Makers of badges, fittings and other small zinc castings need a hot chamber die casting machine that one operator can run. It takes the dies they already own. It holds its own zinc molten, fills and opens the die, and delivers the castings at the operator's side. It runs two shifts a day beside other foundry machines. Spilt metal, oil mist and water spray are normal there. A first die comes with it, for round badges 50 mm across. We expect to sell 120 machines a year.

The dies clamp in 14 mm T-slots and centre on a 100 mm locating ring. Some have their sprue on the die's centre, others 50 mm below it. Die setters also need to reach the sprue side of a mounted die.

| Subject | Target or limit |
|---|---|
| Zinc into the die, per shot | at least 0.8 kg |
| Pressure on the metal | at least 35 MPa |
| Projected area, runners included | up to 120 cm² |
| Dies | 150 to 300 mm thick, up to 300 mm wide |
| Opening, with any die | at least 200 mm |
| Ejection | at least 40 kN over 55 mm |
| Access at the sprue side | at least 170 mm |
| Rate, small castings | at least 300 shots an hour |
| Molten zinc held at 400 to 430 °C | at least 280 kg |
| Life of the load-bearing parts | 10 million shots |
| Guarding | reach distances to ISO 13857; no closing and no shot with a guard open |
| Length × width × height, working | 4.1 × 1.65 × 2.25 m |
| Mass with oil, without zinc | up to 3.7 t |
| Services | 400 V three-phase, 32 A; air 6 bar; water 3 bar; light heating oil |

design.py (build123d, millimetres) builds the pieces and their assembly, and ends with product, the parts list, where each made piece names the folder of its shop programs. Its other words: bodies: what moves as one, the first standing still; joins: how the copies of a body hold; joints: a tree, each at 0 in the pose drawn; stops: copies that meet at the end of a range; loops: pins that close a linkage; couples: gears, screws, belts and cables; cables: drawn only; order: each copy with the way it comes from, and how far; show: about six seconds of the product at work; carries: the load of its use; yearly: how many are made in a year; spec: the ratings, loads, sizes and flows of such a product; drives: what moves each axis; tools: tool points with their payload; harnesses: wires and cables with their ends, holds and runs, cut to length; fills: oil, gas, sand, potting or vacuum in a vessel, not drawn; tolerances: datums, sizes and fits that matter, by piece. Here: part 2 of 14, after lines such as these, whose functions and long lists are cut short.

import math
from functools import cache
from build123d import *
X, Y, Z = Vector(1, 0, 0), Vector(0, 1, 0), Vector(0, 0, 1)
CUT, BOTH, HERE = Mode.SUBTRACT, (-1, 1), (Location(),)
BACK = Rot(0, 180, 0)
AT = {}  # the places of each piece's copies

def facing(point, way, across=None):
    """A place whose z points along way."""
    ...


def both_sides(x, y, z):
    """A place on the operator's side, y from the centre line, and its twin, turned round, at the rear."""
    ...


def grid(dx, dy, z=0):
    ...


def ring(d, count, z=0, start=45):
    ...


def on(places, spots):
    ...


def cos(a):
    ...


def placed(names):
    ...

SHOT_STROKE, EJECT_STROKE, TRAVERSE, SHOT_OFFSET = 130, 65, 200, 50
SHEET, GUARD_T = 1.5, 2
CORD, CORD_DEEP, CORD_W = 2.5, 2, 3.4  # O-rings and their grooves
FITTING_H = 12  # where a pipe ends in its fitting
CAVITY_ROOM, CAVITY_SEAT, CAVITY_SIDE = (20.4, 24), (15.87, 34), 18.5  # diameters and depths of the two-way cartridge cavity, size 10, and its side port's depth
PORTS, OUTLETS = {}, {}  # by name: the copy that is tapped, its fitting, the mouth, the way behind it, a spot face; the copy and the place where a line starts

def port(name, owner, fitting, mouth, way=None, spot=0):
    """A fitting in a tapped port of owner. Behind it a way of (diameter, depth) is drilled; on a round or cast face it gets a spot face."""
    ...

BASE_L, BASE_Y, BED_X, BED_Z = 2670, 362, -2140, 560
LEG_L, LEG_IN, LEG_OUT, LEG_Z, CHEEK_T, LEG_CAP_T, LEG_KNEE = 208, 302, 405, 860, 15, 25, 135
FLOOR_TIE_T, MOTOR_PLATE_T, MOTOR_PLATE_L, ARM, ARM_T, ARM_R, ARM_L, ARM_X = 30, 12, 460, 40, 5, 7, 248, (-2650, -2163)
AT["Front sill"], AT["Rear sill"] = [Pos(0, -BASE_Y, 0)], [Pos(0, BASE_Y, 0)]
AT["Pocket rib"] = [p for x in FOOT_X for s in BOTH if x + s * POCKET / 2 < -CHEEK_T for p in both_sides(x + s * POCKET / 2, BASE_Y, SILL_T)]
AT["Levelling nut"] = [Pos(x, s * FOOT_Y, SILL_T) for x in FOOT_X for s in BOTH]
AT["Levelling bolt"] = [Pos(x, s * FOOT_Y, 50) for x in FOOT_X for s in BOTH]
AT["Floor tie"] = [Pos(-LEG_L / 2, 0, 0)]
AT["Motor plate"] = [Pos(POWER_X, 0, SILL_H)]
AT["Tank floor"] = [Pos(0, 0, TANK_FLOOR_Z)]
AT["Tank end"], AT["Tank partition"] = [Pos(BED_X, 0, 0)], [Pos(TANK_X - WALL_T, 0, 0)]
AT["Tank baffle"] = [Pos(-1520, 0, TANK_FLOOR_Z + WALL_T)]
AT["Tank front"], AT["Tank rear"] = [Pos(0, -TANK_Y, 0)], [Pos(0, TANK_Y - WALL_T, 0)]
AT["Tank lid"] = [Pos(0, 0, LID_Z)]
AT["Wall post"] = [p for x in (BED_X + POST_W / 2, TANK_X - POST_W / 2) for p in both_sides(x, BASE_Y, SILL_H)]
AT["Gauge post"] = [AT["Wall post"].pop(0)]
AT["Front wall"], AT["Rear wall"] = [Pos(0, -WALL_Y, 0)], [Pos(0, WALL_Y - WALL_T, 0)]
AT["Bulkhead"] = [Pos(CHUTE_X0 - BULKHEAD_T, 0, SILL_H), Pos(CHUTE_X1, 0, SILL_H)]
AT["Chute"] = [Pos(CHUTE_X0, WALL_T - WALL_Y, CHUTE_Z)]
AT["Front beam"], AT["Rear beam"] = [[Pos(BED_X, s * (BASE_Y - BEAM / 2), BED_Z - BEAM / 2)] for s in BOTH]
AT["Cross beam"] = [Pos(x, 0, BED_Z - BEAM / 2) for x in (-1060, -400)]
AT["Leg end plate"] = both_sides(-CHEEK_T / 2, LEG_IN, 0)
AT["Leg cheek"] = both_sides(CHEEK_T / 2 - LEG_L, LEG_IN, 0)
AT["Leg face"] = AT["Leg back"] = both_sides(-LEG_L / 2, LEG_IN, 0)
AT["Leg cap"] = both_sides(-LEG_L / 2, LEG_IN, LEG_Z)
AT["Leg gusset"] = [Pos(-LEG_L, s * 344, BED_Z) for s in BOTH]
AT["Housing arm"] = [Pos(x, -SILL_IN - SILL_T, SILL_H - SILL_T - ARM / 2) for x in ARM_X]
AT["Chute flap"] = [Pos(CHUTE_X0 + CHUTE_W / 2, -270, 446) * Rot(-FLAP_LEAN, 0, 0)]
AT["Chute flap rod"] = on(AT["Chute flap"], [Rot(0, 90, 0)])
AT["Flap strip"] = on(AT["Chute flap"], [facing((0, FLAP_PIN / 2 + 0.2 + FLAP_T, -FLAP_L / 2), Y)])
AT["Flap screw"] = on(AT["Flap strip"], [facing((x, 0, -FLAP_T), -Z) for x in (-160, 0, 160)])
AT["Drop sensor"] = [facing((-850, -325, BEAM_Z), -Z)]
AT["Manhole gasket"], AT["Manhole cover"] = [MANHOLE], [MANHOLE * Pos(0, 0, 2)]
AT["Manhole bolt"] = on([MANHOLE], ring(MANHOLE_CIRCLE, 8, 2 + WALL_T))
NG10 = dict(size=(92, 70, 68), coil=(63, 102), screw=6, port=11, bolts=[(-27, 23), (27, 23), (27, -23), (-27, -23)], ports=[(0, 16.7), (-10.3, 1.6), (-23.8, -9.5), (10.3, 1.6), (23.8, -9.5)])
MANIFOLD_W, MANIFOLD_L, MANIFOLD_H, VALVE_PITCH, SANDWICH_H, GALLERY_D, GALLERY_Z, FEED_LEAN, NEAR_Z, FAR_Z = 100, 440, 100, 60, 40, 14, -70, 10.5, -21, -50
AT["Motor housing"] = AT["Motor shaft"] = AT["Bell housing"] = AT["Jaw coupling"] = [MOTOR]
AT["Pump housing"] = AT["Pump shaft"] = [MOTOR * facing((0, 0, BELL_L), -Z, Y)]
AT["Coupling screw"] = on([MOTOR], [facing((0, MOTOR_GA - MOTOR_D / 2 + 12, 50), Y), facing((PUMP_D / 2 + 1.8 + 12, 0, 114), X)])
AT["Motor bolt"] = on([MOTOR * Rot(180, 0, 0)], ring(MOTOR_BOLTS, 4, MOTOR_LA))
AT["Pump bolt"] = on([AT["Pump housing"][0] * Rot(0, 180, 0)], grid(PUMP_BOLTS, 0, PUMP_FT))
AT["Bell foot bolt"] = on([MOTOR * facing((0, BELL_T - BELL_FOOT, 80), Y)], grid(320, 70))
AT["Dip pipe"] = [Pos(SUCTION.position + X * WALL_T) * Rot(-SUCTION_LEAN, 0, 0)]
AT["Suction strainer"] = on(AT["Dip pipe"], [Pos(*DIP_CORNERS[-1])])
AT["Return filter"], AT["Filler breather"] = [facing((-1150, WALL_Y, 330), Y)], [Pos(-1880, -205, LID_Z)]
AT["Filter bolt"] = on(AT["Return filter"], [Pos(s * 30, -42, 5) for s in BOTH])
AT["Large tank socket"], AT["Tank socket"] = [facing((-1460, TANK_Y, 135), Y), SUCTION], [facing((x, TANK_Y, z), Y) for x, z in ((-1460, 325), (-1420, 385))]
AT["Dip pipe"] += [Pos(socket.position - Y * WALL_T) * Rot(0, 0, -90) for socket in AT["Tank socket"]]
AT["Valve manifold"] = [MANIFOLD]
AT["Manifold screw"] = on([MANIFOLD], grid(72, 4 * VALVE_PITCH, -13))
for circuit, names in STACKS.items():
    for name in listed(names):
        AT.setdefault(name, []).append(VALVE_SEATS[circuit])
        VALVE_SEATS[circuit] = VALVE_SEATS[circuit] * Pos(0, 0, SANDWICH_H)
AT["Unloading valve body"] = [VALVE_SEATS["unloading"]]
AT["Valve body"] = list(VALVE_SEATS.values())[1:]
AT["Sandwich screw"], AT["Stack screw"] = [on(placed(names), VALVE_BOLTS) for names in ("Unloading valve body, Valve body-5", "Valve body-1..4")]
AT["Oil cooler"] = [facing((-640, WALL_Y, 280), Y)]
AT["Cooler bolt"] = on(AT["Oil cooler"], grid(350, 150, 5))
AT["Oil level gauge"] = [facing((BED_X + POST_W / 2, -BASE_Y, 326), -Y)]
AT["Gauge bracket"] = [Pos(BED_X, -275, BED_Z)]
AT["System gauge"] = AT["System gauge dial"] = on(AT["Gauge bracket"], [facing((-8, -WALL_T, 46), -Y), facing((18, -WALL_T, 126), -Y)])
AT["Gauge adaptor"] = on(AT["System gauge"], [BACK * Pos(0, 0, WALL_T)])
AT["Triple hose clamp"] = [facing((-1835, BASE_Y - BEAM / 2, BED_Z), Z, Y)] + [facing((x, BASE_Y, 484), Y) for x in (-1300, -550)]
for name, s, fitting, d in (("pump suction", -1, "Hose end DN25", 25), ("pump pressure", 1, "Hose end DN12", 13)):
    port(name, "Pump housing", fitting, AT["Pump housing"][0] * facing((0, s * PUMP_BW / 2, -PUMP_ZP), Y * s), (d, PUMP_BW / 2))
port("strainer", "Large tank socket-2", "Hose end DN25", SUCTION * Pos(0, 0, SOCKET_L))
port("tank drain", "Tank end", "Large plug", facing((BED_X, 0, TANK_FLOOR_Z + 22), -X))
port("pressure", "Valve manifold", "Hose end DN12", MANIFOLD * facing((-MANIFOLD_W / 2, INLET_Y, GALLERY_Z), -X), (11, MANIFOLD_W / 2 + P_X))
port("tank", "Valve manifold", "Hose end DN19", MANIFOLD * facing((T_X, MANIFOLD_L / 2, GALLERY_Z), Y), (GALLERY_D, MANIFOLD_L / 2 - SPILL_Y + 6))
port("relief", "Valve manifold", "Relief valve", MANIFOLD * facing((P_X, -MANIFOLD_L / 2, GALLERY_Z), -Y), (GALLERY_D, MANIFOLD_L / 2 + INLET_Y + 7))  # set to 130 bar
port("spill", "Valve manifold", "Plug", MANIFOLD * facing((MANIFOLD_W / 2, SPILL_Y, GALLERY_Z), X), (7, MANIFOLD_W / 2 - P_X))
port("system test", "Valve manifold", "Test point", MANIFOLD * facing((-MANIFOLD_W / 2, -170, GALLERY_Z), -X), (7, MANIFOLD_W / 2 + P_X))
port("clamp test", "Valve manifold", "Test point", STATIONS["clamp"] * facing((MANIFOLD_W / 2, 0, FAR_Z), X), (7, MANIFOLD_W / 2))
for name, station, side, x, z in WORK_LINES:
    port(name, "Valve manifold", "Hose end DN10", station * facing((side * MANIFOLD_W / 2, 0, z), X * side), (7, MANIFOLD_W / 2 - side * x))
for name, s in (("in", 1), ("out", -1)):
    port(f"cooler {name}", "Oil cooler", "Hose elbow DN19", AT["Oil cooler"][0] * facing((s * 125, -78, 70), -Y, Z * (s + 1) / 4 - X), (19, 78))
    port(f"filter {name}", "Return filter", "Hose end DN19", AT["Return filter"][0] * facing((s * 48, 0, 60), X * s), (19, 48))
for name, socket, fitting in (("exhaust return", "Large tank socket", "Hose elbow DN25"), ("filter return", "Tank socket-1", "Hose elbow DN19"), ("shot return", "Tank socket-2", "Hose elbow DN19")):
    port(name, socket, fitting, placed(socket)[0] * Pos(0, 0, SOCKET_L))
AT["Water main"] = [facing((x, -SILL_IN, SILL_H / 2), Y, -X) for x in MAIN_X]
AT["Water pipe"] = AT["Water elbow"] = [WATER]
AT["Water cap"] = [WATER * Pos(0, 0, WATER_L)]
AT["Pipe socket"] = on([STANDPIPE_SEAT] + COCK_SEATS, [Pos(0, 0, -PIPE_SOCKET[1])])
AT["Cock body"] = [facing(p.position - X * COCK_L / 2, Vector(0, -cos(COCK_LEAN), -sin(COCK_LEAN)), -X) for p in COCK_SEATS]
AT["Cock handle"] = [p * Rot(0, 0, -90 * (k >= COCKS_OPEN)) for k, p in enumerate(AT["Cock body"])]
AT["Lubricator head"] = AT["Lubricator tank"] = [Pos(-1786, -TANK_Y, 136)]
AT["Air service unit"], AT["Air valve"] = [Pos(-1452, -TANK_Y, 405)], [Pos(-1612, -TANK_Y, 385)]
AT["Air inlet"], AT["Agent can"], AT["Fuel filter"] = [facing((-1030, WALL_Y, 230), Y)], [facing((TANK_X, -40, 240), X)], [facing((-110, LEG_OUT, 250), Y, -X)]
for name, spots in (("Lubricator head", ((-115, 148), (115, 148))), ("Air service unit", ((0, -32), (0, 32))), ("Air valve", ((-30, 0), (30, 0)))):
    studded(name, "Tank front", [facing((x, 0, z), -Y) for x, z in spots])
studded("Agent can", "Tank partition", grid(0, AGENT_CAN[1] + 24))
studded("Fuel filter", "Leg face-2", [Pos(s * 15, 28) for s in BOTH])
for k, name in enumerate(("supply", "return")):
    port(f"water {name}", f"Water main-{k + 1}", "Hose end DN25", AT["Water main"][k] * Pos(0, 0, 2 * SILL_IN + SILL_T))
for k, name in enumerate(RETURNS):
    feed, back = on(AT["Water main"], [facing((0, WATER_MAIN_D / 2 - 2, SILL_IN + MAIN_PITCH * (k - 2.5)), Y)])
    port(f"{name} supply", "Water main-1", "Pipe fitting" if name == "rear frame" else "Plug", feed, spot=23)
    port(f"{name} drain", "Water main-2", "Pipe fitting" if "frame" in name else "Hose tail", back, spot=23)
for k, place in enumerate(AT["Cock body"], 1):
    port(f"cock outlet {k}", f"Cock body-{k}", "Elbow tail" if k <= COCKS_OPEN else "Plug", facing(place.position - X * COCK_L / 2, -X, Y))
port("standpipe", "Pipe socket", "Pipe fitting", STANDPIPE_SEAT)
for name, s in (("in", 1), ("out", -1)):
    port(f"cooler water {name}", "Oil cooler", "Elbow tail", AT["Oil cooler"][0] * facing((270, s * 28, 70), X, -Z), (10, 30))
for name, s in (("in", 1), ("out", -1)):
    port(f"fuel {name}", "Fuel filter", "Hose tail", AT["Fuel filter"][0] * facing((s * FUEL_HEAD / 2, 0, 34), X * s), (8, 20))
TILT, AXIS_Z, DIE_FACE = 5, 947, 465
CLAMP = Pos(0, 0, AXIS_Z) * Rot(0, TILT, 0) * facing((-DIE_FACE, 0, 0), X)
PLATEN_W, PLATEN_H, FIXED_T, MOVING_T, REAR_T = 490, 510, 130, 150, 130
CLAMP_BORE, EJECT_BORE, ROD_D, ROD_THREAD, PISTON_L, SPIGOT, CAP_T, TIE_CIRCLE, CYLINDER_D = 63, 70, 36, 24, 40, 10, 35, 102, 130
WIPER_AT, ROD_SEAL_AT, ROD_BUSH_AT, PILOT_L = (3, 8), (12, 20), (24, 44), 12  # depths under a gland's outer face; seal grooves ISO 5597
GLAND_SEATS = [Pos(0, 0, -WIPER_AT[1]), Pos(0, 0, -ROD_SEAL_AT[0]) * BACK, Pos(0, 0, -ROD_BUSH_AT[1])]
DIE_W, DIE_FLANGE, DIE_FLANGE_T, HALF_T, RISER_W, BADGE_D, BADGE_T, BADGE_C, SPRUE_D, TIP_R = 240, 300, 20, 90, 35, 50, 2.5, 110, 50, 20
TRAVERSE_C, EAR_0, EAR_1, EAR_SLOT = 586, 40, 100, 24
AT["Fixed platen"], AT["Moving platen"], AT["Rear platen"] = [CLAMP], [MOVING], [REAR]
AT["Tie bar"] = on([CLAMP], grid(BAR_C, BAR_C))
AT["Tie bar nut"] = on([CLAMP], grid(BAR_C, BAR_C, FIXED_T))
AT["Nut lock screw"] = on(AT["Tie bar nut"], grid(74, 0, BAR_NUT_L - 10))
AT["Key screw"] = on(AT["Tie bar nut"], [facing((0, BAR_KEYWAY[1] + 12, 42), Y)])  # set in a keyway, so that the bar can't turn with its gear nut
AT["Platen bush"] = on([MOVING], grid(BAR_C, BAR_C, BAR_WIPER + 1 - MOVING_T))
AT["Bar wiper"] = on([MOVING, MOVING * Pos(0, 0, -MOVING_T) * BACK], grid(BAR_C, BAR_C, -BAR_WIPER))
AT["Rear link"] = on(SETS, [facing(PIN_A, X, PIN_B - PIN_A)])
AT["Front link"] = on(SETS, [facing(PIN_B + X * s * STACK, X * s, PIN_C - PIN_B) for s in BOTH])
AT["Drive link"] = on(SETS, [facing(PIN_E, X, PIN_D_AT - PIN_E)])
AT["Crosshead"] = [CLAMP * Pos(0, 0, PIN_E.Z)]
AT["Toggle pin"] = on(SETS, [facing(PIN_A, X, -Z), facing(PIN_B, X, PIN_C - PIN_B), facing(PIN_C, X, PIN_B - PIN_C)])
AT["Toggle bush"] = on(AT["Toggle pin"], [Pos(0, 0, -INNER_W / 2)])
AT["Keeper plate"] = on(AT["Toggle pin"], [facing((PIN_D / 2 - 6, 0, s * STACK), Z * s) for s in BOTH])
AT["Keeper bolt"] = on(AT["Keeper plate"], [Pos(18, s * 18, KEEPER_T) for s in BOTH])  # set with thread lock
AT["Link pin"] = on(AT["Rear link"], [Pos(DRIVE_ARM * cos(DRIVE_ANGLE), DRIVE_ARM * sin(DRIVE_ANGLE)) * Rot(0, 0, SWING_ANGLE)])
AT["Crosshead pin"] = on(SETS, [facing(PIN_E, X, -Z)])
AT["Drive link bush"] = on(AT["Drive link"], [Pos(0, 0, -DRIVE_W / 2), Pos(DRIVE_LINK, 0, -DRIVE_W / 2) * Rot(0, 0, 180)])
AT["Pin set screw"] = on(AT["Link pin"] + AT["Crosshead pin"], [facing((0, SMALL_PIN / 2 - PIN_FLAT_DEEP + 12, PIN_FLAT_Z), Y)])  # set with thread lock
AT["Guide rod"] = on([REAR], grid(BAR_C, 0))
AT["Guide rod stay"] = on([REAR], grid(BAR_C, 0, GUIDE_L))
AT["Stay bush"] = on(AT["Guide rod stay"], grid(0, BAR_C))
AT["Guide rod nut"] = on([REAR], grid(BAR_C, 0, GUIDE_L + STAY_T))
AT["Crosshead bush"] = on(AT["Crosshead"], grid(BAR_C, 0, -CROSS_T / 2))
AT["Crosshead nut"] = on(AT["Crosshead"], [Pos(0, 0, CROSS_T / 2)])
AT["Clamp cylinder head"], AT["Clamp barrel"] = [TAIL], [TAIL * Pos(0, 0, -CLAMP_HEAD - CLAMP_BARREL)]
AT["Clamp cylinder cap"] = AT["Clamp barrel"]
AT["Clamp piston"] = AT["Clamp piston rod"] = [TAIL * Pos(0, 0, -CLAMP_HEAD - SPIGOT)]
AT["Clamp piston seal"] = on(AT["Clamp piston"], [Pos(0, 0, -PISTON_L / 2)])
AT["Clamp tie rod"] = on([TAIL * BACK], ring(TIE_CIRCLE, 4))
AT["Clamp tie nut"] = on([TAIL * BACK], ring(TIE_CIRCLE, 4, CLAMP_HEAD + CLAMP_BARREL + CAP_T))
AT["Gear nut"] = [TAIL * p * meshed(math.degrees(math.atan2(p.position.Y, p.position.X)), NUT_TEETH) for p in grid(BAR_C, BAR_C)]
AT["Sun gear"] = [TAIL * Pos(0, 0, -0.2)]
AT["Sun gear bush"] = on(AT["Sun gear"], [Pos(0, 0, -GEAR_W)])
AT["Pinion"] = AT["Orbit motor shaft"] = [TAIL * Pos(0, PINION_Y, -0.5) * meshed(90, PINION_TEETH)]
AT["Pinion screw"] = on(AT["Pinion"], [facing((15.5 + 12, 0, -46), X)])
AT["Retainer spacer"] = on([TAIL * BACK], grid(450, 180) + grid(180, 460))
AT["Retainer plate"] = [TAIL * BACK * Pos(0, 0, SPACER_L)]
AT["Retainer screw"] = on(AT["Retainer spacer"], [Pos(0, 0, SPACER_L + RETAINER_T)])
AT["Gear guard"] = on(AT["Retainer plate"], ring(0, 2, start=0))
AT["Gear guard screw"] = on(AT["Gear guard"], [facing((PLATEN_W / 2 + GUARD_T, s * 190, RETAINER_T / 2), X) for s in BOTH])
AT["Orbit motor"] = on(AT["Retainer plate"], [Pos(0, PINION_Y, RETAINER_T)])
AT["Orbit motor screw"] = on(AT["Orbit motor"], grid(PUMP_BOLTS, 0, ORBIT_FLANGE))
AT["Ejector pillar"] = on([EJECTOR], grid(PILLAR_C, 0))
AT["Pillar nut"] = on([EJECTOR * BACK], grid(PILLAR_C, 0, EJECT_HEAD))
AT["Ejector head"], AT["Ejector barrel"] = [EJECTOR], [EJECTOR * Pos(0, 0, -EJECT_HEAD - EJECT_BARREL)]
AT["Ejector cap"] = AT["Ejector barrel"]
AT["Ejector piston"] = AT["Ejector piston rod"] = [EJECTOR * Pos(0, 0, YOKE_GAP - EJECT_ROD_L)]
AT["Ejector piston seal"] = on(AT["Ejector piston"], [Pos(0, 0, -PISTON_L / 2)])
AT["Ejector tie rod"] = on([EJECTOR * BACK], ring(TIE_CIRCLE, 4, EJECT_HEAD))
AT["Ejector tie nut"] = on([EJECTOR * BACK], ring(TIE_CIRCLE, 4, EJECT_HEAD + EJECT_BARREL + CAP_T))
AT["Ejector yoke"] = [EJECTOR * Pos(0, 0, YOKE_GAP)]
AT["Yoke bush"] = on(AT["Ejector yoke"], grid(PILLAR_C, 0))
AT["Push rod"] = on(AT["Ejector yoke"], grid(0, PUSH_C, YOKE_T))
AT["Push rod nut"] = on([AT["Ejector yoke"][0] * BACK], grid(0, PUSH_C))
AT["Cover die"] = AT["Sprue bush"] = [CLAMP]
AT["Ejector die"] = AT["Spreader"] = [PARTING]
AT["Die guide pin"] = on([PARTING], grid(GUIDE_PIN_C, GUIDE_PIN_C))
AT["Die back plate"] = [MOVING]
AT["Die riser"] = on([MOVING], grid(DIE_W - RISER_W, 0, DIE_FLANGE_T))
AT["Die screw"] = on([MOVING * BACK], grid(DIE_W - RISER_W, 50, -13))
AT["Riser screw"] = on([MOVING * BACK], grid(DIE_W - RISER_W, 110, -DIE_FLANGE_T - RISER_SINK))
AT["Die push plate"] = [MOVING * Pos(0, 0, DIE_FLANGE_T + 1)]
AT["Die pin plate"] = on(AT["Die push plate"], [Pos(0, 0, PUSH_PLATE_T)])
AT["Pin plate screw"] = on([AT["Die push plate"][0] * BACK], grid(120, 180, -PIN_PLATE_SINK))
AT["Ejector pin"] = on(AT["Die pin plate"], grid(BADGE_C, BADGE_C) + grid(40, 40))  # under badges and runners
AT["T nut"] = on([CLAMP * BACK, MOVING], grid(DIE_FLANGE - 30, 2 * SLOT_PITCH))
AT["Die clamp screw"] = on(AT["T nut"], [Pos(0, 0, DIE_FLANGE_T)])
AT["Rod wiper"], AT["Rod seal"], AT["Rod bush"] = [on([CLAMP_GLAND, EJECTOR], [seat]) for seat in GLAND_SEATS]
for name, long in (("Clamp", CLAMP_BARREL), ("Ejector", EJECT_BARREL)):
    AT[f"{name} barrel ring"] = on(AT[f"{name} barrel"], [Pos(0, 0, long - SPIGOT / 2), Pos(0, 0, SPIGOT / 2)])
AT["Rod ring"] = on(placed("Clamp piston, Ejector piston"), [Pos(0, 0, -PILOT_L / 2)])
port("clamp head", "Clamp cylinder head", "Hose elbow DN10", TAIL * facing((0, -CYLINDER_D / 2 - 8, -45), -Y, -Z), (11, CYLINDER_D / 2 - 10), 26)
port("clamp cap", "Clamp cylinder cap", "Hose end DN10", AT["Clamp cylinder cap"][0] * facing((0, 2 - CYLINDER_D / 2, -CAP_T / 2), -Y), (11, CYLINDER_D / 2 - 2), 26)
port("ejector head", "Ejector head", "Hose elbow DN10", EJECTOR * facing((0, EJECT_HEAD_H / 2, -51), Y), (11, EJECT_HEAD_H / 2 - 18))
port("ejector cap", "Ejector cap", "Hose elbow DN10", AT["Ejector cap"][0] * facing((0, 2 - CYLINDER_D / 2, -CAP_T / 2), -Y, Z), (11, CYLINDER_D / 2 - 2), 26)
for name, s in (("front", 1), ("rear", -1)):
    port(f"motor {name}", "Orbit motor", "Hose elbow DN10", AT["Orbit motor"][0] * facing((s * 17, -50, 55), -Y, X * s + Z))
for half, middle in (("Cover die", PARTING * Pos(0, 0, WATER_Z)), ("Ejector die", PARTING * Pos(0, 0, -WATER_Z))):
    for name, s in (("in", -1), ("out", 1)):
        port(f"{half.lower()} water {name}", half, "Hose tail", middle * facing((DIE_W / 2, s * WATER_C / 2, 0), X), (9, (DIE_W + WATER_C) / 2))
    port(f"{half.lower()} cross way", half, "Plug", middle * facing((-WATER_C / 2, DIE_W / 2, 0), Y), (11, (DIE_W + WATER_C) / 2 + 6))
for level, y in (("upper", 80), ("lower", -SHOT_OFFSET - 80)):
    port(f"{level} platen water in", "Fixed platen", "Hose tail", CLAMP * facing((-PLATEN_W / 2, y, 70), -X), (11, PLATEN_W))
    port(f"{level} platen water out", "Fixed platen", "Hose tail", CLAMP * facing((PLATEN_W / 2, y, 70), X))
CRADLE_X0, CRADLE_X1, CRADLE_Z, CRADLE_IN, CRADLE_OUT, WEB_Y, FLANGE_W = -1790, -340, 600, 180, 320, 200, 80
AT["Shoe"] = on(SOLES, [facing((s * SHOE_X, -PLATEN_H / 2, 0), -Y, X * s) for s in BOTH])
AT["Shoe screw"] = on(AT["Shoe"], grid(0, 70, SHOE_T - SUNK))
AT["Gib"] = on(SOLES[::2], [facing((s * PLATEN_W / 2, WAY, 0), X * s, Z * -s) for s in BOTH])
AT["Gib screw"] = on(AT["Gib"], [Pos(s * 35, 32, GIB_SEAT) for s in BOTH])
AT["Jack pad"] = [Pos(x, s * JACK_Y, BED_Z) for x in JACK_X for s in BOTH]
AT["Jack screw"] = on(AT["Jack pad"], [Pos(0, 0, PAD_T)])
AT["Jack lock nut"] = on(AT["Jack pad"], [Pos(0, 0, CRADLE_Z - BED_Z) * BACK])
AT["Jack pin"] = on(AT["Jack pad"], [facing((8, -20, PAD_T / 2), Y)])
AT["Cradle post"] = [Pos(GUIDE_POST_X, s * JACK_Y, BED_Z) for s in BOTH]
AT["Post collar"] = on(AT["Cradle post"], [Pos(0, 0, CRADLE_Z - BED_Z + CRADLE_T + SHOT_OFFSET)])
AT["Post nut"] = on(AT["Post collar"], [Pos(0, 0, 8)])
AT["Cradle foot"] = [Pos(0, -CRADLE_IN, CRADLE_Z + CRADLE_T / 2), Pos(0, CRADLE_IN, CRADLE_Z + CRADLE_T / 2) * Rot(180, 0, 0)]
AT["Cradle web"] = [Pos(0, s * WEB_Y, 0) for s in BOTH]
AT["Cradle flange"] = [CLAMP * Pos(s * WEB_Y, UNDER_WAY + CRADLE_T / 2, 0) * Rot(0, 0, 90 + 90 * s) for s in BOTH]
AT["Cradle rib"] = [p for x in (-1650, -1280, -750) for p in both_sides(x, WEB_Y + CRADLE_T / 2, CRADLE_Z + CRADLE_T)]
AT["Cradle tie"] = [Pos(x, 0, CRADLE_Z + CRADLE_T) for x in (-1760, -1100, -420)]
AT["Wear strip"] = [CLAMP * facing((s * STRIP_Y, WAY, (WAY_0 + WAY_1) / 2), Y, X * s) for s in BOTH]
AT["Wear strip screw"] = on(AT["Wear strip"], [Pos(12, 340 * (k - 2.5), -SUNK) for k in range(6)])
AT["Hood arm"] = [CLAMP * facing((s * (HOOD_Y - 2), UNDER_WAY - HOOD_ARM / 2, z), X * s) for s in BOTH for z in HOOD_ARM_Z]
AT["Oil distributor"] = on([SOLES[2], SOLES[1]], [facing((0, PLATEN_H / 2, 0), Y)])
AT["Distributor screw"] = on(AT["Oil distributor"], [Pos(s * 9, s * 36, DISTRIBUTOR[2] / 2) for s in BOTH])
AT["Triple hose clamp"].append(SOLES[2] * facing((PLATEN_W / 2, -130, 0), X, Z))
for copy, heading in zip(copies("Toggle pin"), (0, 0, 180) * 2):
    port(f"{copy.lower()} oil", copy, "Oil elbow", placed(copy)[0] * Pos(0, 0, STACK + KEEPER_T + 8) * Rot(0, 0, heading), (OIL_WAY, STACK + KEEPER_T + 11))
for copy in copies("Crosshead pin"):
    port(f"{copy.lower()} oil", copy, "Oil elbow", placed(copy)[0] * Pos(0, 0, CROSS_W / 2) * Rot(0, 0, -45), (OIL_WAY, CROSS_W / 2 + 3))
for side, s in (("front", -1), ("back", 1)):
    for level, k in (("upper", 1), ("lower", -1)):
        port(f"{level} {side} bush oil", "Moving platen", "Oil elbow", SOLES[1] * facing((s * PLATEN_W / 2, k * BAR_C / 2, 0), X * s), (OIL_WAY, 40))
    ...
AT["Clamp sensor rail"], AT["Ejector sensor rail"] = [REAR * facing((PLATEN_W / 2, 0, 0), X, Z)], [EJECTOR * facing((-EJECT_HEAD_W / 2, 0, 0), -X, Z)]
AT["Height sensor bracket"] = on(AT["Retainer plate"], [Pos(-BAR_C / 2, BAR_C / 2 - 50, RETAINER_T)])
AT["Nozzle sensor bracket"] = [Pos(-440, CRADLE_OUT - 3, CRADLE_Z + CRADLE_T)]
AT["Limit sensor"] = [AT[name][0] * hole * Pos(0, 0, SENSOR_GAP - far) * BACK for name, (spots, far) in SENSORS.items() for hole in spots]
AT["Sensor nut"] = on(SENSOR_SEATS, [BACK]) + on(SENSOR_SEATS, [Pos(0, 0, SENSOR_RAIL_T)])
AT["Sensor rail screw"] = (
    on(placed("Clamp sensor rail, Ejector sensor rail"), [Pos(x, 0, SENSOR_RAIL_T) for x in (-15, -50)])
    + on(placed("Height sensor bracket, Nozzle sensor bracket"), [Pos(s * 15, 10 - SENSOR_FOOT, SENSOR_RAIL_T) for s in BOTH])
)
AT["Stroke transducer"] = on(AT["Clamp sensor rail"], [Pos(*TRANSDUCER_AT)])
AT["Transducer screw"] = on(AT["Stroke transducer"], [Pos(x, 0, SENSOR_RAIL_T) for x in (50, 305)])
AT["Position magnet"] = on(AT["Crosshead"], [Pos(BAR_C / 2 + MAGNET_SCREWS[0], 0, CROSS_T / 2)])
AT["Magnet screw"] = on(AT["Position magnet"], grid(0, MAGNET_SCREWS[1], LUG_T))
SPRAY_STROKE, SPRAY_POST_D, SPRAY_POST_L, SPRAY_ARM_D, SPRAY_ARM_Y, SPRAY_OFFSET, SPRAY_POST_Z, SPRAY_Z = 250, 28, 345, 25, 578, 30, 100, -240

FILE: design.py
SPRAY_PORT, SPRAY_FOOT, SPRAY_FLAT = facing((22.5, 0, 72), X), 6, (50, 10)
SPRAY_JETS = (-28, 15)  # from the foot of the stroke, one cone of mist aims at the middle of each open die face
SPRAY_LINES = {"air": (8, -6, 66), "agent": (6, 4, 66), "valve": (4, 0, 79)}  # diameter, and place on the valve's end
SPRAY_ORIFICES = {"air": 1.5, "agent": 0.5}  # they meter both into the mixing bore
AT["Sprayer post"] = [CLAMP * facing((SPRAY_OFFSET, PLATEN_H / 2, SPRAY_POST_Z), Y)]
AT["Sprayer arm"] = AT["Cross block"] = [CLAMP * Pos(0, SPRAY_ARM_Y, SPRAY_POST_Z)]
AT["Cross block bolt"] = on(AT["Cross block"], [facing((SPRAY_OFFSET + SPRAY_POST_D / 2 + 25, 0, 0), X), facing((0, -SPRAY_ARM_D / 2 - 25, 0), -Y)])
AT["Sprayer cylinder"] = AT["Sprayer valve"] = AT["Sprayer rod"] = AT["Spray nozzle"] = [CLAMP * facing((0, SPRAY_ARM_Y + 10, SPRAY_Z), Y, Z)]
AT["Sprayer screw"] = on(AT["Sprayer cylinder"], [Pos(x, 0, SPRAY_FOOT) for x in (42, 62)])

# ---- Injection frame; heights from the top of the legs
FRAME_H, FRAME_FOOT, FRAME_SHOULDER, FRAME_TOP_Y, FRAME_UNDER, FRAME_WALL = 430, 30, 125, 125, 45, 18
ARCH_Y, ARCH_H, LEDGE_Y, LEDGE_H, PORT_H, BOSS_DRAFT = 103, 390, 68, 125, 165, TILT + 2
SHOT_X, FRAME_TOP = -102, LEG_Z + FRAME_H
# Traverse cylinders, along the clamp's z
TRAVERSE_BORE, TRAVERSE_ROD, LINER_D, LINER_L, GLAND_Z, CAP_Z, TRAVERSE_CAP, TRAVERSE_CAP_T, GLAND_T, TRAVERSE_PISTON = 50, 32, 63, 235, 215, 470, 104, 28, 18, 20
PIPE_D, FEED_Y, FEED_Z, CAP_PORT, CAP_LEAN = 8, 103, -8, 37, 28
GLAND_NOSE, PISTON_NOSE, LINER_LAND, TRAVERSE_BOSS, TRAVERSE_SCREWS, FEED_WAY_Z = 16, 10, 177, 130, 84, 442
CAP_BORE, CAP_BORE_L, MOUTH = 66, 58, 1.5  # the bore is wider where the ports break in, so that the barrel's ring passes clear of them; chamfer of its mouths
SEAL_LEAD, ROD_TIP = (1, 4), (15, 12, 12)  # cone that leads the rod into its seal; diameter, length and flats of the tip that a spanner holds
TRAVERSE_ROD_L = GLAND_Z + SPIGOT + TRAVERSE - EAR_1
TRAVERSES = on([CLAMP], grid(TRAVERSE_C, 0))

AT["Injection frame"] = [Pos(0, 0, LEG_Z)]
AT["Frame bolt"] = [Pos(-LEG_L / 2 + k * 62, s * 380, LEG_Z + FRAME_FOOT) for s in BOTH for k in (-1, 0, 1)]
AT["Frame dowel"] = [Pos(-LEG_L / 2 - s * 31, s * 385, LEG_Z - 18) for s in BOTH]
AT["Traverse barrel"] = on(TRAVERSES, [Pos(0, 0, GLAND_Z + SPIGOT)])
AT["Traverse gland"] = on(TRAVERSES, [Pos(0, 0, GLAND_Z) * BACK])
AT["Traverse wiper"], AT["Traverse rod seal"], AT["Traverse rod bush"] = [on(AT["Traverse gland"], [Pos(0, 0, GLAND_T + GLAND_NOSE) * seat]) for seat in GLAND_SEATS]
AT["Traverse ring"] = on(TRAVERSES, [Pos(0, 0, z) for z in (GLAND_Z + SPIGOT / 2, GLAND_Z + SPIGOT + LINER_LAND)])
AT["Traverse cap ring"] = on(TRAVERSES, [Pos(0, 0, CAP_Z - SPIGOT / 2)])
AT["Traverse cap"] = AT["Cap pipe"] = on(TRAVERSES, [Pos(0, 0, CAP_Z)])
AT["Gland screw"] = on(AT["Traverse gland"], ring(TRAVERSE_SCREWS, 4, GLAND_T - 9))
AT["Traverse cap screw"] = on(AT["Traverse cap"], ring(TRAVERSE_SCREWS, 4, TRAVERSE_CAP_T - 9))
AT["Traverse rod"] = on(TRAVERSES, [Pos(0, 0, EAR_1)])
AT["Traverse piston seal"] = on(AT["Traverse rod"], [Pos(0, 0, TRAVERSE_ROD_L + PISTON_NOSE + TRAVERSE_PISTON / 2)])
AT["Traverse washer"] = on(TRAVERSES, [Pos(0, 0, EAR_0 - 0.2) * BACK])
AT["Traverse nut"] = on(AT["Traverse washer"], [Pos(0, 0, 8)])

# ---- Shot cylinder and accumulator
SHOT_BORE, SHOT_ROD, SHOT_THREAD, SHOT_PISTON, SHOT_CAP_T, SHOT_TIES = 80, 40, ROD_THREAD, 50, 12, (84, 110)
FOOT_BLOCK, HEAD_W, HEAD_H, HEAD_FRONT, HEAD_REAR = (140, 200, 95), 116, 103, -75, 630
ACCU_SINK = 47  # counterbores of the accumulator's screws
SHOT_BARREL = SHOT_STROKE + SHOT_PISTON + 2 * SPIGOT
BARREL_Z = FRAME_TOP + FOOT_BLOCK[2]
HEAD_Z = BARREL_Z + SHOT_BARREL + SHOT_CAP_T
ACCU_D, ACCU_L, ACCU_Y, SHELF_T, SHELF_GAP = 178, 1080, 540, 12, 12
ACCU_PLATE = (280, 105, 60)  # below the head, high, degrees round
COUPLING_D, COUPLING_L, COUPLING_Z, TRIP_T, TRIP = 64, 150, 1240, 6, (88, -45)  # with the long coupling screwed off, the plunger can rise out of its sleeve

COUPLING_SLOT = [(26, 0, 15), (42, 15, 30.1)]  # widths and heights of the T-slot, in which the plunger rod floats 1 each way
SHOT_ROD_L = BARREL_Z + SPIGOT + SHOT_STROKE - COUPLING_Z - TRIP_T
HEAD = Pos(SHOT_X, 0, HEAD_Z)
# Oil ways: the main way from the accumulator to the piston, the pressure and tank galleries beside it, the rod side's way out
MAIN_D, MAIN_Z, HEAD_P, HEAD_T, EXHAUST_Z, FOOT_REGISTER, FACE_RING, PILOT_LEAN, PILOT_X = 25, 48.5, (-15, 82), (-22, 20), 61, 8, 40, 18, 28
FAST_ROOM, FAST_SEAT, RETURN_PIPE_D, EXHAUST_H, EXHAUST_SEAT = (34, 106), (30, 122), 12, 65, 46
THROTTLE_SEAT, SLOW_SHOT_H = (20, 34), 50  # diameter and height of the needle's seat, the only way down to the piston
CHARGE_Y = 448
EXHAUST_COIL = facing((-36, 0, 32), -X)
BRIDGES = {"Outer bridge pipe": (-78, 132, -196), "Inner bridge pipe": (-42, 120, -182)}  # x of its ports, its lanes round the foot block

AT["Foot block"], AT["Shot barrel"] = [Pos(SHOT_X, 0, FRAME_TOP)], [Pos(SHOT_X, 0, BARREL_Z)]
AT["Shot cylinder cap"] = AT["Head block"] = [HEAD]
AT["Shot piston"] = [HEAD * Pos(0, 0, -SHOT_CAP_T - SPIGOT)]
AT["Shot piston seal"] = on(AT["Shot piston"], [Pos(0, 0, -SHOT_PISTON / 2)])
AT["Trip arm"] = [Pos(SHOT_X, 0, COUPLING_Z)]
AT["Plunger coupling"] = on(AT["Trip arm"], [Rot(0, 0, 180)])
AT["Coupling lock screw"] = on(AT["Trip arm"], [facing((SHOT_THREAD / 2 + 12, 0, -18), X)])
AT["Shot piston rod"] = [Pos(SHOT_X, 0, COUPLING_Z + TRIP_T)]
AT["Trip rod"] = on(AT["Trip arm"], [Pos(*TRIP)])
AT["Trip rod nut"] = on(AT["Trip rod"], [BACK])
AT["Shot tie rod"] = on(AT["Foot block"], grid(*SHOT_TIES))
AT["Shot tie nut"] = on([HEAD], grid(*SHOT_TIES, HEAD_H))
AT["Gauge valve"] = [HEAD * facing((0, HEAD_FRONT, MAIN_Z), -Y)]
AT["Gauge valve screw"] = on(AT["Gauge valve"], grid(60, 60, 40))
AT["Shot gauge"] = AT["Shot gauge dial"] = on(AT["Gauge valve"], [Pos(0, 0, 40)])
AT["Slow shot throttle"] = [HEAD * facing((-HEAD_W / 2, 200, 62), -X, -Y)]  # 0.2 m/s past the fill ports and on the way up
AT["Shot valve body"] = on(AT["Slow shot throttle"], [Pos(0, 0, SLOW_SHOT_H)])
AT["Shot valve screw"] = on(AT["Shot valve body"], [Pos(*b, 0.75 * NG10["size"][2]) for b in NG10["bolts"]])
AT["Accumulator"] = [HEAD * Pos(0, ACCU_Y, 0)]
ACCU_GAUGE = HEAD * facing((-HEAD_W / 2, 370, HEAD_P[1]), -X, -Y)  # always open to the accumulator
AT["System gauge"].append(ACCU_GAUGE)
AT["Accumulator screw"] = on(AT["Accumulator"], grid(*SHOT_TIES, HEAD_H - ACCU_SINK))
AT["Accumulator shelf"] = [Pos(SHOT_X, LEG_OUT, HEAD_Z - ACCU_L - SHELF_GAP - SHELF_T)]
AT["Shelf jack"] = on([AT["Accumulator"][0] * BACK], grid(110, 0, ACCU_L + 50))  # they raise the vessel to the head block, and let it down to slide out
AT["Shelf jack nut"] = on(AT["Shelf jack"], [Pos(0, 0, SHELF_GAP + SHELF_T - 50)])
AT["Switch bracket"] = [facing((SHOT_X + FOOT_BLOCK[0] / 2, -80, FRAME_TOP), X)]
AT["Switch bracket screw"] = on(AT["Switch bracket"], [Pos(0, y, 4) for y in (30, 70)])
AT["Shot switch"] = on(AT["Switch bracket"], [Pos(0, 140, 4)])
AT["Shot switch screw"] = on(AT["Shot switch"], grid(22, 0, 8))
AT["Pilot pipe"] = [HEAD * Pos(HEAD_W / 2, 82, 24)]
PILOT_END = Vector((FOOT_BLOCK[0] - HEAD_W) / 2, 0, -283)
for name, (x, _, _) in BRIDGES.items():
    AT[name] = [Pos(x, 0, LEG_Z + PORT_H)]
SHOT_GLAND = AT["Foot block"][0] * Pos(0, 0, -FOOT_REGISTER) * BACK
AT["Shot wiper"], AT["Shot rod seal"], AT["Shot rod bush"] = [[SHOT_GLAND * seat] for seat in GLAND_SEATS]
AT["Shot barrel ring"] = on(AT["Shot barrel"], [Pos(0, 0, SPIGOT / 2), Pos(0, 0, SHOT_BARREL - SPIGOT / 2)])
AT["Rod ring"] += on(AT["Shot piston"], [Pos(0, 0, PILOT_L / 2 - SHOT_PISTON)])
AT["Face ring"] = on(placed("Shot cylinder cap, Accumulator") + on(AT["Gauge valve"], [BACK]), [Pos(0, 0, -CORD_DEEP / 2)])
AT["Piston set screw"] = on(placed("Clamp piston, Ejector piston"), [facing((ROD_THREAD / 2 + 12, 0, 9 - PISTON_L), X)]) + on(AT["Shot piston"], [facing((SHOT_THREAD / 2 + 12, 0, -11), X)])
AT["Exhaust valve"] = on(AT["Foot block"], [facing((0, FOOT_BLOCK[1] / 2, EXHAUST_Z), Y)])  # its coil lets the pilot pipe's oil open it for the fast shot only
AT["Exhaust valve screw"] = on(AT["Exhaust valve"], grid(52, 52, EXHAUST_SEAT))
SHOT_P, SHOT_A, SHOT_T, SHOT_B = [HEAD.inverse() * AT["Slow shot throttle"][0] * Pos(*spot) for spot in NG10["ports"][:4]]
AT["Return pipe"] = [HEAD * Pos(-34, SHOT_B.position.Y, 0)]  # lifts the plunger
RETURN_END = (AT["Return pipe"][0].inverse() * AT["Foot block"][0] * Pos(-FOOT_BLOCK[0] / 2, 15, EXHAUST_Z)).position
PIPE_WALL, PIPE_BEND = 1.5, 2
PIPES = {  # diameter, corners
    "Cap pipe": (PIPE_D, [(0, FEED_Y, FEED_Z + FITTING_H), (0, FEED_Y, 72), (0, CAP_PORT, 72), (0, CAP_PORT, TRAVERSE_CAP_T + FITTING_H)]),
    "Pilot pipe": (PIPE_D, [(FITTING_H, 0, 0), (56, 0, 0), (56, 0, PILOT_END.Z), (PILOT_END.X + FITTING_H, 0, PILOT_END.Z)]),
    "Return pipe": (RETURN_PIPE_D, [(0, 0, -FITTING_H), (0, 0, -65), (-98, -50, -65), (-98, -50, RETURN_END.Z), (-98, RETURN_END.Y, RETURN_END.Z), tuple(RETURN_END - X * FITTING_H)]),
}
for name, (x, lane_y, lane_x) in BRIDGES.items():
    half = [(0, TRAVERSE_C / 2, FITTING_H), (0, TRAVERSE_C / 2, 50), (0, lane_y, FRAME_H - PORT_H + 20), (lane_x - x, lane_y, FRAME_H - PORT_H + 20)]
    PIPES[name] = (PIPE_D, [(u, -v, w) for u, v, w in half] + half[::-1])

for name in BRIDGES:
    for side, place in zip(("front", "rear"), on(AT[name], grid(0, TRAVERSE_C))):
        port(f"{name.lower()} {side}", "Injection frame", "Pipe fitting", place, (7, 50), 26)
for k, place in enumerate(AT["Cap pipe"], 1):
    port(f"cap feed {k}", "Injection frame", "Pipe fitting", place * Pos(0, FEED_Y, FEED_Z), (5, CAP_Z + FEED_Z - FEED_WAY_Z), 36)
    port(f"cap {k}", f"Traverse cap-{k}", "Pipe fitting", place * Pos(0, CAP_PORT, TRAVERSE_CAP_T))
    port(f"feed way {k}", "Injection frame", "Plug", Pos(0, -2 * BOTH[k - 1]) * place * facing((0, -57, FEED_WAY_Z - CAP_Z), -Y), (7, FEED_Y + 61), 20)
port("pilot out", "Head block", "Pipe fitting", AT["Pilot pipe"][0] * facing((0, 0, 0), X))
port("pilot in", "Foot block", "Pipe fitting", AT["Pilot pipe"][0] * facing(PILOT_END, X), (7, FOOT_BLOCK[0] / 2 - PILOT_X + 4))
EXHAUST_PILOT = Pos(PILOT_X, FRAME_TOP + EXHAUST_Z - PORTS["pilot in"][2].position.Z)
AT["Face ring"] += on(AT["Exhaust valve"], [Pos(0, 0, CORD_DEEP / 2)])
for name, z in (("traverse rod side", 330), ("traverse cap side", 428)):
    port(name, "Injection frame", "Long hose elbow DN10", TRAVERSES[1] * facing((TRAVERSE_BOSS / 2 - 3, 0, z), X, -Y), (9, 36), 28)
for side, s in (("front", -1), ("rear", 1)):  # water ways meet in a vee between ledge and traverse cylinder; their ports lie outside the pot's rim
    for name, k in (("in", 1), ("out", -1)):
        port(f"{side} frame water {name}", "Injection frame", "Pipe fitting", Pos(-30, s * 204, LEG_Z + 70) * Rot(0, 0, -s * k * 7) * facing((-177, 0, 0), -X), (10 + k, 180 + 3 * k), 26)
port("lift out", "Head block", "Large pipe fitting", AT["Return pipe"][0] * BACK, (9, SHOT_B.position.Z))
port("lift in", "Foot block", "Large pipe fitting", AT["Return pipe"][0] * facing(RETURN_END, -X), (9, 55))
port("exhaust", "Exhaust valve", "Hose end DN25", AT["Exhaust valve"][0] * Pos(0, 0, EXHAUST_H), (MAIN_D, 30))
port("shot tank", "Head block", "Hose elbow DN19", HEAD * facing((-31, SHOT_T.position.Y, 0), -Z, Y - X), (GALLERY_D, SHOT_T.position.Z + 6))
port("throttle", "Head block", "Shot throttle", HEAD * Pos(0, 0, HEAD_H), (MAIN_D + 1, HEAD_H - THROTTLE_SEAT[1]))
port("fast shot", "Head block", "Fast shot valve", HEAD * facing((0, HEAD_REAR, MAIN_Z), Y))
port("pressure gallery", "Head block", "Large plug", HEAD * facing((HEAD_P[0], HEAD_REAR, HEAD_P[1]), Y), (GALLERY_D, HEAD_REAR - SHOT_P.position.Y + 7))
port("tank gallery", "Head block", "Plug", HEAD * facing((HEAD_T[0], HEAD_REAR, HEAD_T[1]), Y), (7, HEAD_REAR - SHOT_T.position.Y))
for name, y in (("Bleed valve", 340), ("Relief valve", 380), ("Dump valve", 420)):  # the accumulator's relief valve is sealed at 160 bar
    port(name.lower(), "Head block", name, HEAD * facing((HEAD_T[0], y, 0), -Z, -X), (9, HEAD_P[1] + 3))

# The charge rises to the check valve's side port and leaves by its nose, so nothing breaks into the bore in which the nose seals.
port("check valve", "Head block", "Check valve", HEAD * facing((-HEAD_W / 2, CHARGE_Y, HEAD_P[1]), -X), (11, HEAD_W / 2 + HEAD_P[0]))
port("accumulator", "Head block", "Hose elbow DN10", HEAD * facing((-HEAD_W / 2, CHARGE_Y, 42), -X, -Z))
port("charge way", "Head block", "Plug", HEAD * facing((CAVITY_SIDE - HEAD_W / 2, CHARGE_Y, 0), -Z), (9, HEAD_P[1]))
port("transmitter", "Head block", "Pressure transmitter", HEAD * facing((-HEAD_W / 2, 414, HEAD_P[1]), -X), (5, HEAD_W / 2 + HEAD_P[0]))

# ---- Gooseneck; heights from the frame's ledges
GOOSE_D, GOOSE_EAR, GOOSE_DEEP, RISER_X, PASSAGE_D, PASSAGE_Z, PORT_Z, PORT_D, NECK_Z, PLUG_D = 130, 40, 387, -75, 20, -357, -206, 16, 235, 24
RISER_D = 14  # riser and nozzle drain after each shot, and the next stroke has to fill them first
PLUNGER_D, PLUNGER_L, PLUNGER_Z, SLEEVE_D, SLEEVE_L, SLEEVE_Z, PLUNGER_ROD, RING_W, RING_DEEP = 45, 70, -197, 70, 220, -342, 32, 4, 2.5
NOZZLE_D, NOZZLE_BORE, CONE_L, CONE_D0, CONE_D1, HEATER_L, TIP_BORE = 50, 10, 35, 30, 24, 170, 9  # 41 MPa on the cone's end are 19 kN, against the 30 kN that seat it
SOCKET_DEEP, WINDOW_W, SEAT_R = CONE_L + 3, 52, TIP_R + 1  # the cone has 3 of draw; the plunger leaves by the window; sprue seat 1 over the nozzle's radius
DOWEL_D, DOWEL_L, DOWEL_Y, DOWEL_GROWTH = 16, 70, 84, 1  # two dowels put the sleeve under the shot cylinder and take the nozzle's 30 kN at 75 MPa
GOOSE = Pos(SHOT_X, 0, LEG_Z + LEDGE_H)
OUTLET, KNEE_Z = GOOSE.inverse() * CLAMP, DIE_FACE + (SHOT_X + RISER_X) / cos(TILT)  # the nozzle's axis, and where the riser meets it
PLUNGER_ROD_L = COUPLING_Z - COUPLING_L - (LEG_Z + LEDGE_H + PLUNGER_Z + PLUNGER_L)

AT["Gooseneck"] = [GOOSE]
AT["Gooseneck screw"] = on([GOOSE], grid(130, 172, GOOSE_EAR))
AT["Gooseneck dowel"] = on([GOOSE], grid(0, 2 * DOWEL_Y, GOOSE_EAR))
AT["Shot sleeve"] = [GOOSE * Pos(0, 0, SLEEVE_Z)]
AT["Passage plug"] = on([GOOSE], [facing((RISER_X, 0, -GOOSE_DEEP), -Z), facing((GOOSE_D / 2 + 3, 0, PASSAGE_Z), X)])
AT["Plunger"] = [GOOSE * Pos(0, 0, PLUNGER_Z)]
AT["Plunger ring"] = on(AT["Plunger"], [Pos(0, 0, 8 + 11 * k) for k in range(3)])
AT["Plunger rod"] = on(AT["Plunger"], [Pos(0, 0, PLUNGER_L)])
AT["Nozzle"], AT["Nozzle heater"] = [CLAMP], [CLAMP * Pos(0, 0, 50)]
AT["Heater clamp screw"] = on(AT["Nozzle heater"], [facing((-9, -NOZZLE_D / 2 - 13, z), -X) for z in (35, HEATER_L - 35)])
AT["Gooseneck heater"] = on([GOOSE * Pos(RISER_X + 6, 0, GOOSE_EAR)], grid(0, 56))
AT["Gooseneck probe"] = [GOOSE * Pos(RISER_X, 0, GOOSE_EAR)]  # over the riser's knee

# ---- Furnace
FURNACE_X0, FURNACE_X1, FURNACE_Y, FURNACE_Z, FURNACE_H, SHELL_T, DECK_T = -275, 608, 296, 275, 602, 4, 6
LINING, BOARD, BRICK = 75, 40, 80  # ceramic fibre on the walls and under the deck; the hearth's insulating brick
POT_ROOM = [(135, 50), (95, 25)]  # half widths and floors of the steps that the end lining leaves for the pot
POT_X0, POT_X1, POT_R, POT_WALL, POT_RIM, POT_DEEP, POT_CORNER, POT_DRAFT = -55, 310, 170, 18, 210, 330, 30, 2
POT_KNEE, POT_RAMP, KNEE_R = 120, 25, 120  # beyond the gooseneck the pot's floor rises, to give the flame room
SHIELD, SHIELD_AT, SHIELD_GAP, SHIELD_PLAY = (400, 480, 12), 35, 10, 2  # a tile keeps the flame off the pot; SHIELD_AT: up the slope from the knee
COLLAR_R, COLLAR_H, COLLAR_X, FLUE_D, FLUE_H, FLUE_FLANGE, FLUE_RIM, BLAST_D, BURNER_FLANGE = 216, 128, 20, 89, 660, 8, 142, 90, 12
SHELF_L, SHELF_Y, SHELF_DEEP, TRAY_T, COLLAR_T, FLUE_T, STRAP_T = 317, 243, 100, 2, 3, 3, 3
RAIL_X0, RAIL_X1, RAIL_Y, RAIL_W, RAIL_H, RAIL_T, RAIL_TIE, RAIL_JACK_THREAD = -280, 830, 240, 100, 40, 5, (3, 4), 125
WHEEL_X, WHEEL_Y, WHEEL_D, WHEEL_W, AXLE_D, FORK_W, FORK_T, CHOCK = (-240, 462), 205, 64, 46, 16, 46, 8, (40, 80, 12)
WHEEL_FLANGE = (80, 6)  # runs inside the rail
FORK_CLEAR = 12  # over the rail, to pass its bolts and nuts
RAIL_TOP, IN_X0, IN_X1, IN_Y = FLOOR_TIE_T + RAIL_H, FURNACE_X0 + SHELL_T, FURNACE_X1 - SHELL_T, FURNACE_Y - SHELL_T
FURNACE, DECK = Pos(0, 0, FURNACE_Z), Pos(0, 0, FURNACE_Z + FURNACE_H)
BURNER, DRAIN, PEEP = Pos(FURNACE_X1, 0, 514), facing((356, -FURNACE_Y, 370), -Y), facing((138, -FURNACE_Y, 800), -Y)
DRAIN_D, DRAIN_W, PEEP_D, PEEP_W, PEEP_ROD, PROBE_X = 80, 114, 40, 72, 148, (22, 66)
PEEP_SPACER, PEEP_HANDLE = (13.5, 10.3), (6, 9, [(0, 5.2, -20), (0, -22, -20), (0, -22, -74), (0, 5.2, -74)])  # outside and bore; rod, radius and corners
FAN, BLAST = facing((129, 0, -95), Y), facing((0, 0, 0), X)
BLAST_L, SCROLL_D, INTAKE_D, FAN_EYE, JET_X, JET_Z, PUMP_Y = 85, 190, 160, 110, 52, -22, -104
JET_INLET = facing((JET_X, -54, JET_Z), -Y)
IGNITION = [Pos(212, y, 44) for y in (-8, 22)]  # where the high tension leads leave their transformer
LINING_H, THROAT_DEEP = FURNACE_H - 2 * DECK_T - BOARD, 60
SHIELD_SEAT = SHIELD[1] / 2 + SHIELD_PLAY + LINING - IN_Y  # depth of its grooves
HEARTH = (IN_X0 + LINING, IN_X1 - LINING, LINING - IN_Y, IN_Y - LINING)

AT["Furnace rail"] = [Pos(0, s * RAIL_Y, RAIL_TOP) for s in BOTH]
AT["Rail end"], AT["Rail tie"] = [Pos(RAIL_X1 + RAIL_H / 2, 0, RAIL_TOP - RAIL_H / 2)], [Pos(225, 0, RAIL_TOP - RAIL_H / 2)]
RAIL_SINK = 18  # the wheels pass over the bolts' heads
AT["Rail bolt"] = on(AT["Furnace rail"], [Pos(-50, 0, -RAIL_SINK)])
AT["Rail spacer"] = on(AT["Rail bolt"], [Pos(0, 0, RAIL_SINK - RAIL_H)])
AT["Rail jack nut"] = on(AT["Furnace rail"], [Pos(RAIL_X1 - 14, 0, 0)])
AT["Rail jack"] = on(AT["Rail jack nut"], [Pos(0, 0, -RAIL_TOP)])
AT["Furnace wheel"] = AT["Wheel axle"] = [facing((x, s * WHEEL_Y, RAIL_TOP + WHEEL_D / 2), Y * s, Z) for x in WHEEL_X for s in BOTH]
AT["Wheel fork"] = on(AT["Furnace wheel"], [Pos(0, 0, s * (WHEEL_W + FORK_T + 1) / 2) for s in BOTH])
AT["Wheel chock"] = on(AT["Furnace rail"], [Pos(WHEEL_X[0] + math.sqrt(CHOCK[2] * (WHEEL_D - CHOCK[2])) + CHOCK[0] / 2 + 0.5, 0, 0)])
AT["Chock bolt"] = on(AT["Wheel chock"], grid(0, 40, CHOCK[2]))
AT["Furnace floor"], AT["Furnace deck"], AT["Furnace collar"], AT["Pot"] = [FURNACE], [DECK], [DECK], [DECK]
AT["Furnace front"], AT["Furnace rear"] = [FURNACE * Pos(0, -FURNACE_Y, 0)], [FURNACE * Pos(0, IN_Y, 0)]
AT["Nozzle end wall"], AT["Burner end wall"] = [FURNACE * Pos(FURNACE_X0, 0, 0)], [FURNACE * Pos(IN_X1, 0, 0)]
AT["Floor lining"], AT["Roof lining"] = [[FURNACE * Pos(0, 0, DECK_T + z)] for z in (0, LINING_H)]
for name, x, y in (("Front lining", 0, -IN_Y), ("Rear lining", 0, IN_Y - LINING), ("Nozzle end lining", IN_X0, 0), ("Burner end lining", IN_X1 - LINING, 0)):
    AT[name] = [FURNACE * Pos(x, y, DECK_T)]
AT["Flame shield"] = [DECK * Pos(POT_KNEE, 0, -POT_DEEP) * Rot(0, -POT_RAMP, 0) * Pos(SHIELD_AT, 0, -SHIELD_GAP - SHIELD[2])]
AT["Furnace shelf"] = [Pos(FURNACE_X1, 0, 802)]
AT["Flue flange"] = [DECK * Pos(512, 210, 0)]
AT["Flue"] = on(AT["Flue flange"], [Pos(0, 0, FLUE_FLANGE)])
AT["Flue bolt"] = on(AT["Flue"], ring(114, 4, 0, 0))
AT["Flue nut"] = on(AT["Flue bolt"], [BACK * Pos(0, 0, FLUE_FLANGE + DECK_T)])
AT["Burner body"] = AT["Burner fan"] = AT["Burner pump"] = [BURNER]
AT["Burner bolt"] = on([BURNER * facing((BURNER_FLANGE, 0, 0), X)], grid(140, 90))
AT["Burner nut"] = on(AT["Burner bolt"], [BACK * Pos(0, 0, BURNER_FLANGE + SHELL_T)])
AT["Drain flange"] = [DRAIN]
AT["Drain bolt"] = on([DRAIN], grid(DRAIN_W - 20, DRAIN_W - 20, DECK_T))
AT["Drain lid"] = [DRAIN * Pos(0, 0, DECK_T)]
DRAIN_HINGES = [DRAIN * facing((s * 20.5, 51, DECK_T + 5), X * -s, Y * s) for s in BOTH]
AT["Sight flap"] = AT["Sight flap handle"] = [Pos(PEEP.position + Vector(0, -7, 48))]
AT["Sight flap rod"] = on(AT["Sight flap"], [Rot(0, 90, 0)])
AT["Sight flap spacer"] = on(AT["Sight flap"], [facing((s * (PEEP_W / 2 + 0.2), 0, 0), X * s) for s in BOTH])
AT["Sight flap bracket"] = AT["Sight flap"]
AT["Probe bracket"] = [Pos(0, 122, 1035), DECK * Pos(POT_X1, 0, COLLAR_H) * Rot(0, 0, 240) * Pos(-math.sqrt((COLLAR_R - COLLAR_T) ** 2 - 15**2), 0, 0)]
AT["Probe bracket screw"] = on(AT["Probe bracket"][:1], [facing((3, s * 8, -22), X) for s in BOTH])
AT["Melt probe"], AT["Limit probe"] = [[p * Pos(x, 0, 0)] for p, x in zip(AT["Probe bracket"], PROBE_X)]
port("burner fuel", "Burner body", "Hose tail", BURNER * FAN * Pos(0, 0, 100), (8, 24))

# ---- Guards
GUARD_TUBE, PANE_T, FRAME_W, FRAME_T = (2, 3), 6, 14, 3
GUARD_BAR, GUARD_X0, GUARD_X1, GUARD_MID, GUARD_Z0, GUARD_Z1, RUNNER_D, RUNNER_Z = 30, -1990, -389, -1165, 500, 883, 16, (684, 868)
GUARD_W, GUARD_H, GUARD_LIP, GUARD_DEEP, GUARD_X, GUARD_Y, GUARD_Z = 810, 717, 81, 18, -767, 433, 643
ROLLER_D, ROLLER_ROOT, ROLLER_BAR_T, POST_SINK, STOP_T, SWITCH_SEAT, SWITCH_REACH = 34, 28, 20, 11, 10, 4, 46
ROLLER_X = GUARD_X1 - GUARD_BAR / 2 - ROLLER_D / 2 - GUARD_X
GUARD_TRAVEL = GUARD_X1 - GUARD_X0 - GUARD_BAR - ROLLER_D - 2 * ROLLER_X
RAILS_X, RAILS_Y = (GUARD_X0 + GUARD_X1) / 2, BASE_Y + GUARD_BAR
WINDOW, HOOD_WINDOW, HANDLE_C = (320, 284), (290, 152), 150
SIDE_GUARD_X, END_GUARD_X, FIXED_GUARD_Z = -264, -246, 1337
HOOD_Z0, HOOD_Z1, HOOD_LOW, HOOD_CREASE, HOOD_TOP, HOOD_ROOF = -1642, -660, -318, 224, 316, 240
GUARD_GAP, FILLER_X, FILLER_Z, SCREEN_X = 6, GUARD_X - GUARD_W / 2 + 1.5 * GUARD_T, 900, CRADLE_X0 + 3  # sheets that close the ways in round the hood
SCREEN_TAIL = 275  # the cradle screen runs back between the ways, to 70 under the rear platen when that is drawn right back with the thickest die
CLOSING_X, CLOSING_GAP = GUARD_X + GUARD_W / 2 - 1.5 * GUARD_T, 4  # the filler at the door's closing edge, and its gap to the side guard
EDGE_LEAD_Y, EDGE_BOSS, EDGE_BOSS_L, EDGE_NOTCH = 11.5, 9, 8, 10  # the safety edge's moulded cable outlet lies in a notch of the door's flange and filler
DOOR_PORT, DOOR_STRAPS, CARRIAGE_OUT = 23, (170, 385, 600), 1.5  # the hoses run below the cylinder, and the carriage passes outside them
DOOR_CYLINDER, DOOR_BORE, CARRIAGE_H, DOOR_LINK, ROLLER_THROW = (GUARD_TRAVEL + 90, 16, 15), 10, 25, (40, 3), 1.5


def outward(x, y, z):
    """Places on both sides that look away from the machine."""
    return [facing((x, s * y, z), Y * s, X * -s) for s in BOTH]


AT["Guard post"] = both_sides(GUARD_X0, RAILS_Y - GUARD_BAR / 2, GUARD_Z0)
AT["Closing post"] = [Pos(GUARD_X1, s * (RAILS_Y - GUARD_BAR / 2), GUARD_Z0) for s in BOTH]
AT["Guard post screw"] = [p for x in (GUARD_X0, GUARD_X1) for z in (516, 540) for p in outward(x, RAILS_Y - POST_SINK, z)]
AT["Guard rail"] = [p for z in RUNNER_Z for p in both_sides(RAILS_X, RAILS_Y - GUARD_BAR / 2, z)]
AT["Door runner"] = [p for z in RUNNER_Z for p in both_sides(RAILS_X, RAILS_Y + RUNNER_D / 2, z)]
AT["Guard stile"] = both_sides(GUARD_MID, RAILS_Y - GUARD_BAR / 2, RUNNER_Z[0] + GUARD_BAR / 2)
AT["Door stop"] = [p for x in (GUARD_X0, GUARD_X1) for p in both_sides(x, BASE_Y, GUARD_Z1)]
AT["Door stop screw"] = on(AT["Door stop"], [Pos(s * 8, -GUARD_BAR / 2, STOP_T) for s in BOTH])
AT["Rail panel"] = outward((GUARD_X0 + GUARD_MID) / 2, RAILS_Y, sum(RUNNER_Z) / 2)
AT["Rail panel screw"] = on(AT["Rail panel"], grid(GUARD_MID - GUARD_X0, 110, SHEET))
AT["Door cylinder"] = [AT["Rail panel"][0] * Pos(-255, 70, SHEET)]
AT["Door cylinder screw"] = on(AT["Rail panel"][:1], [facing((80 + s * 290, 57, 0), -Z) for s in BOTH])
AT["Door carriage"] = on(AT["Door cylinder"], [Pos(DOOR_CYLINDER[0] - 45, 0, DOOR_CYLINDER[2] / 2)])
AT["Door link"] = on(AT["Door carriage"], [facing((0, -CARRIAGE_H, CARRIAGE_OUT), -Y)])
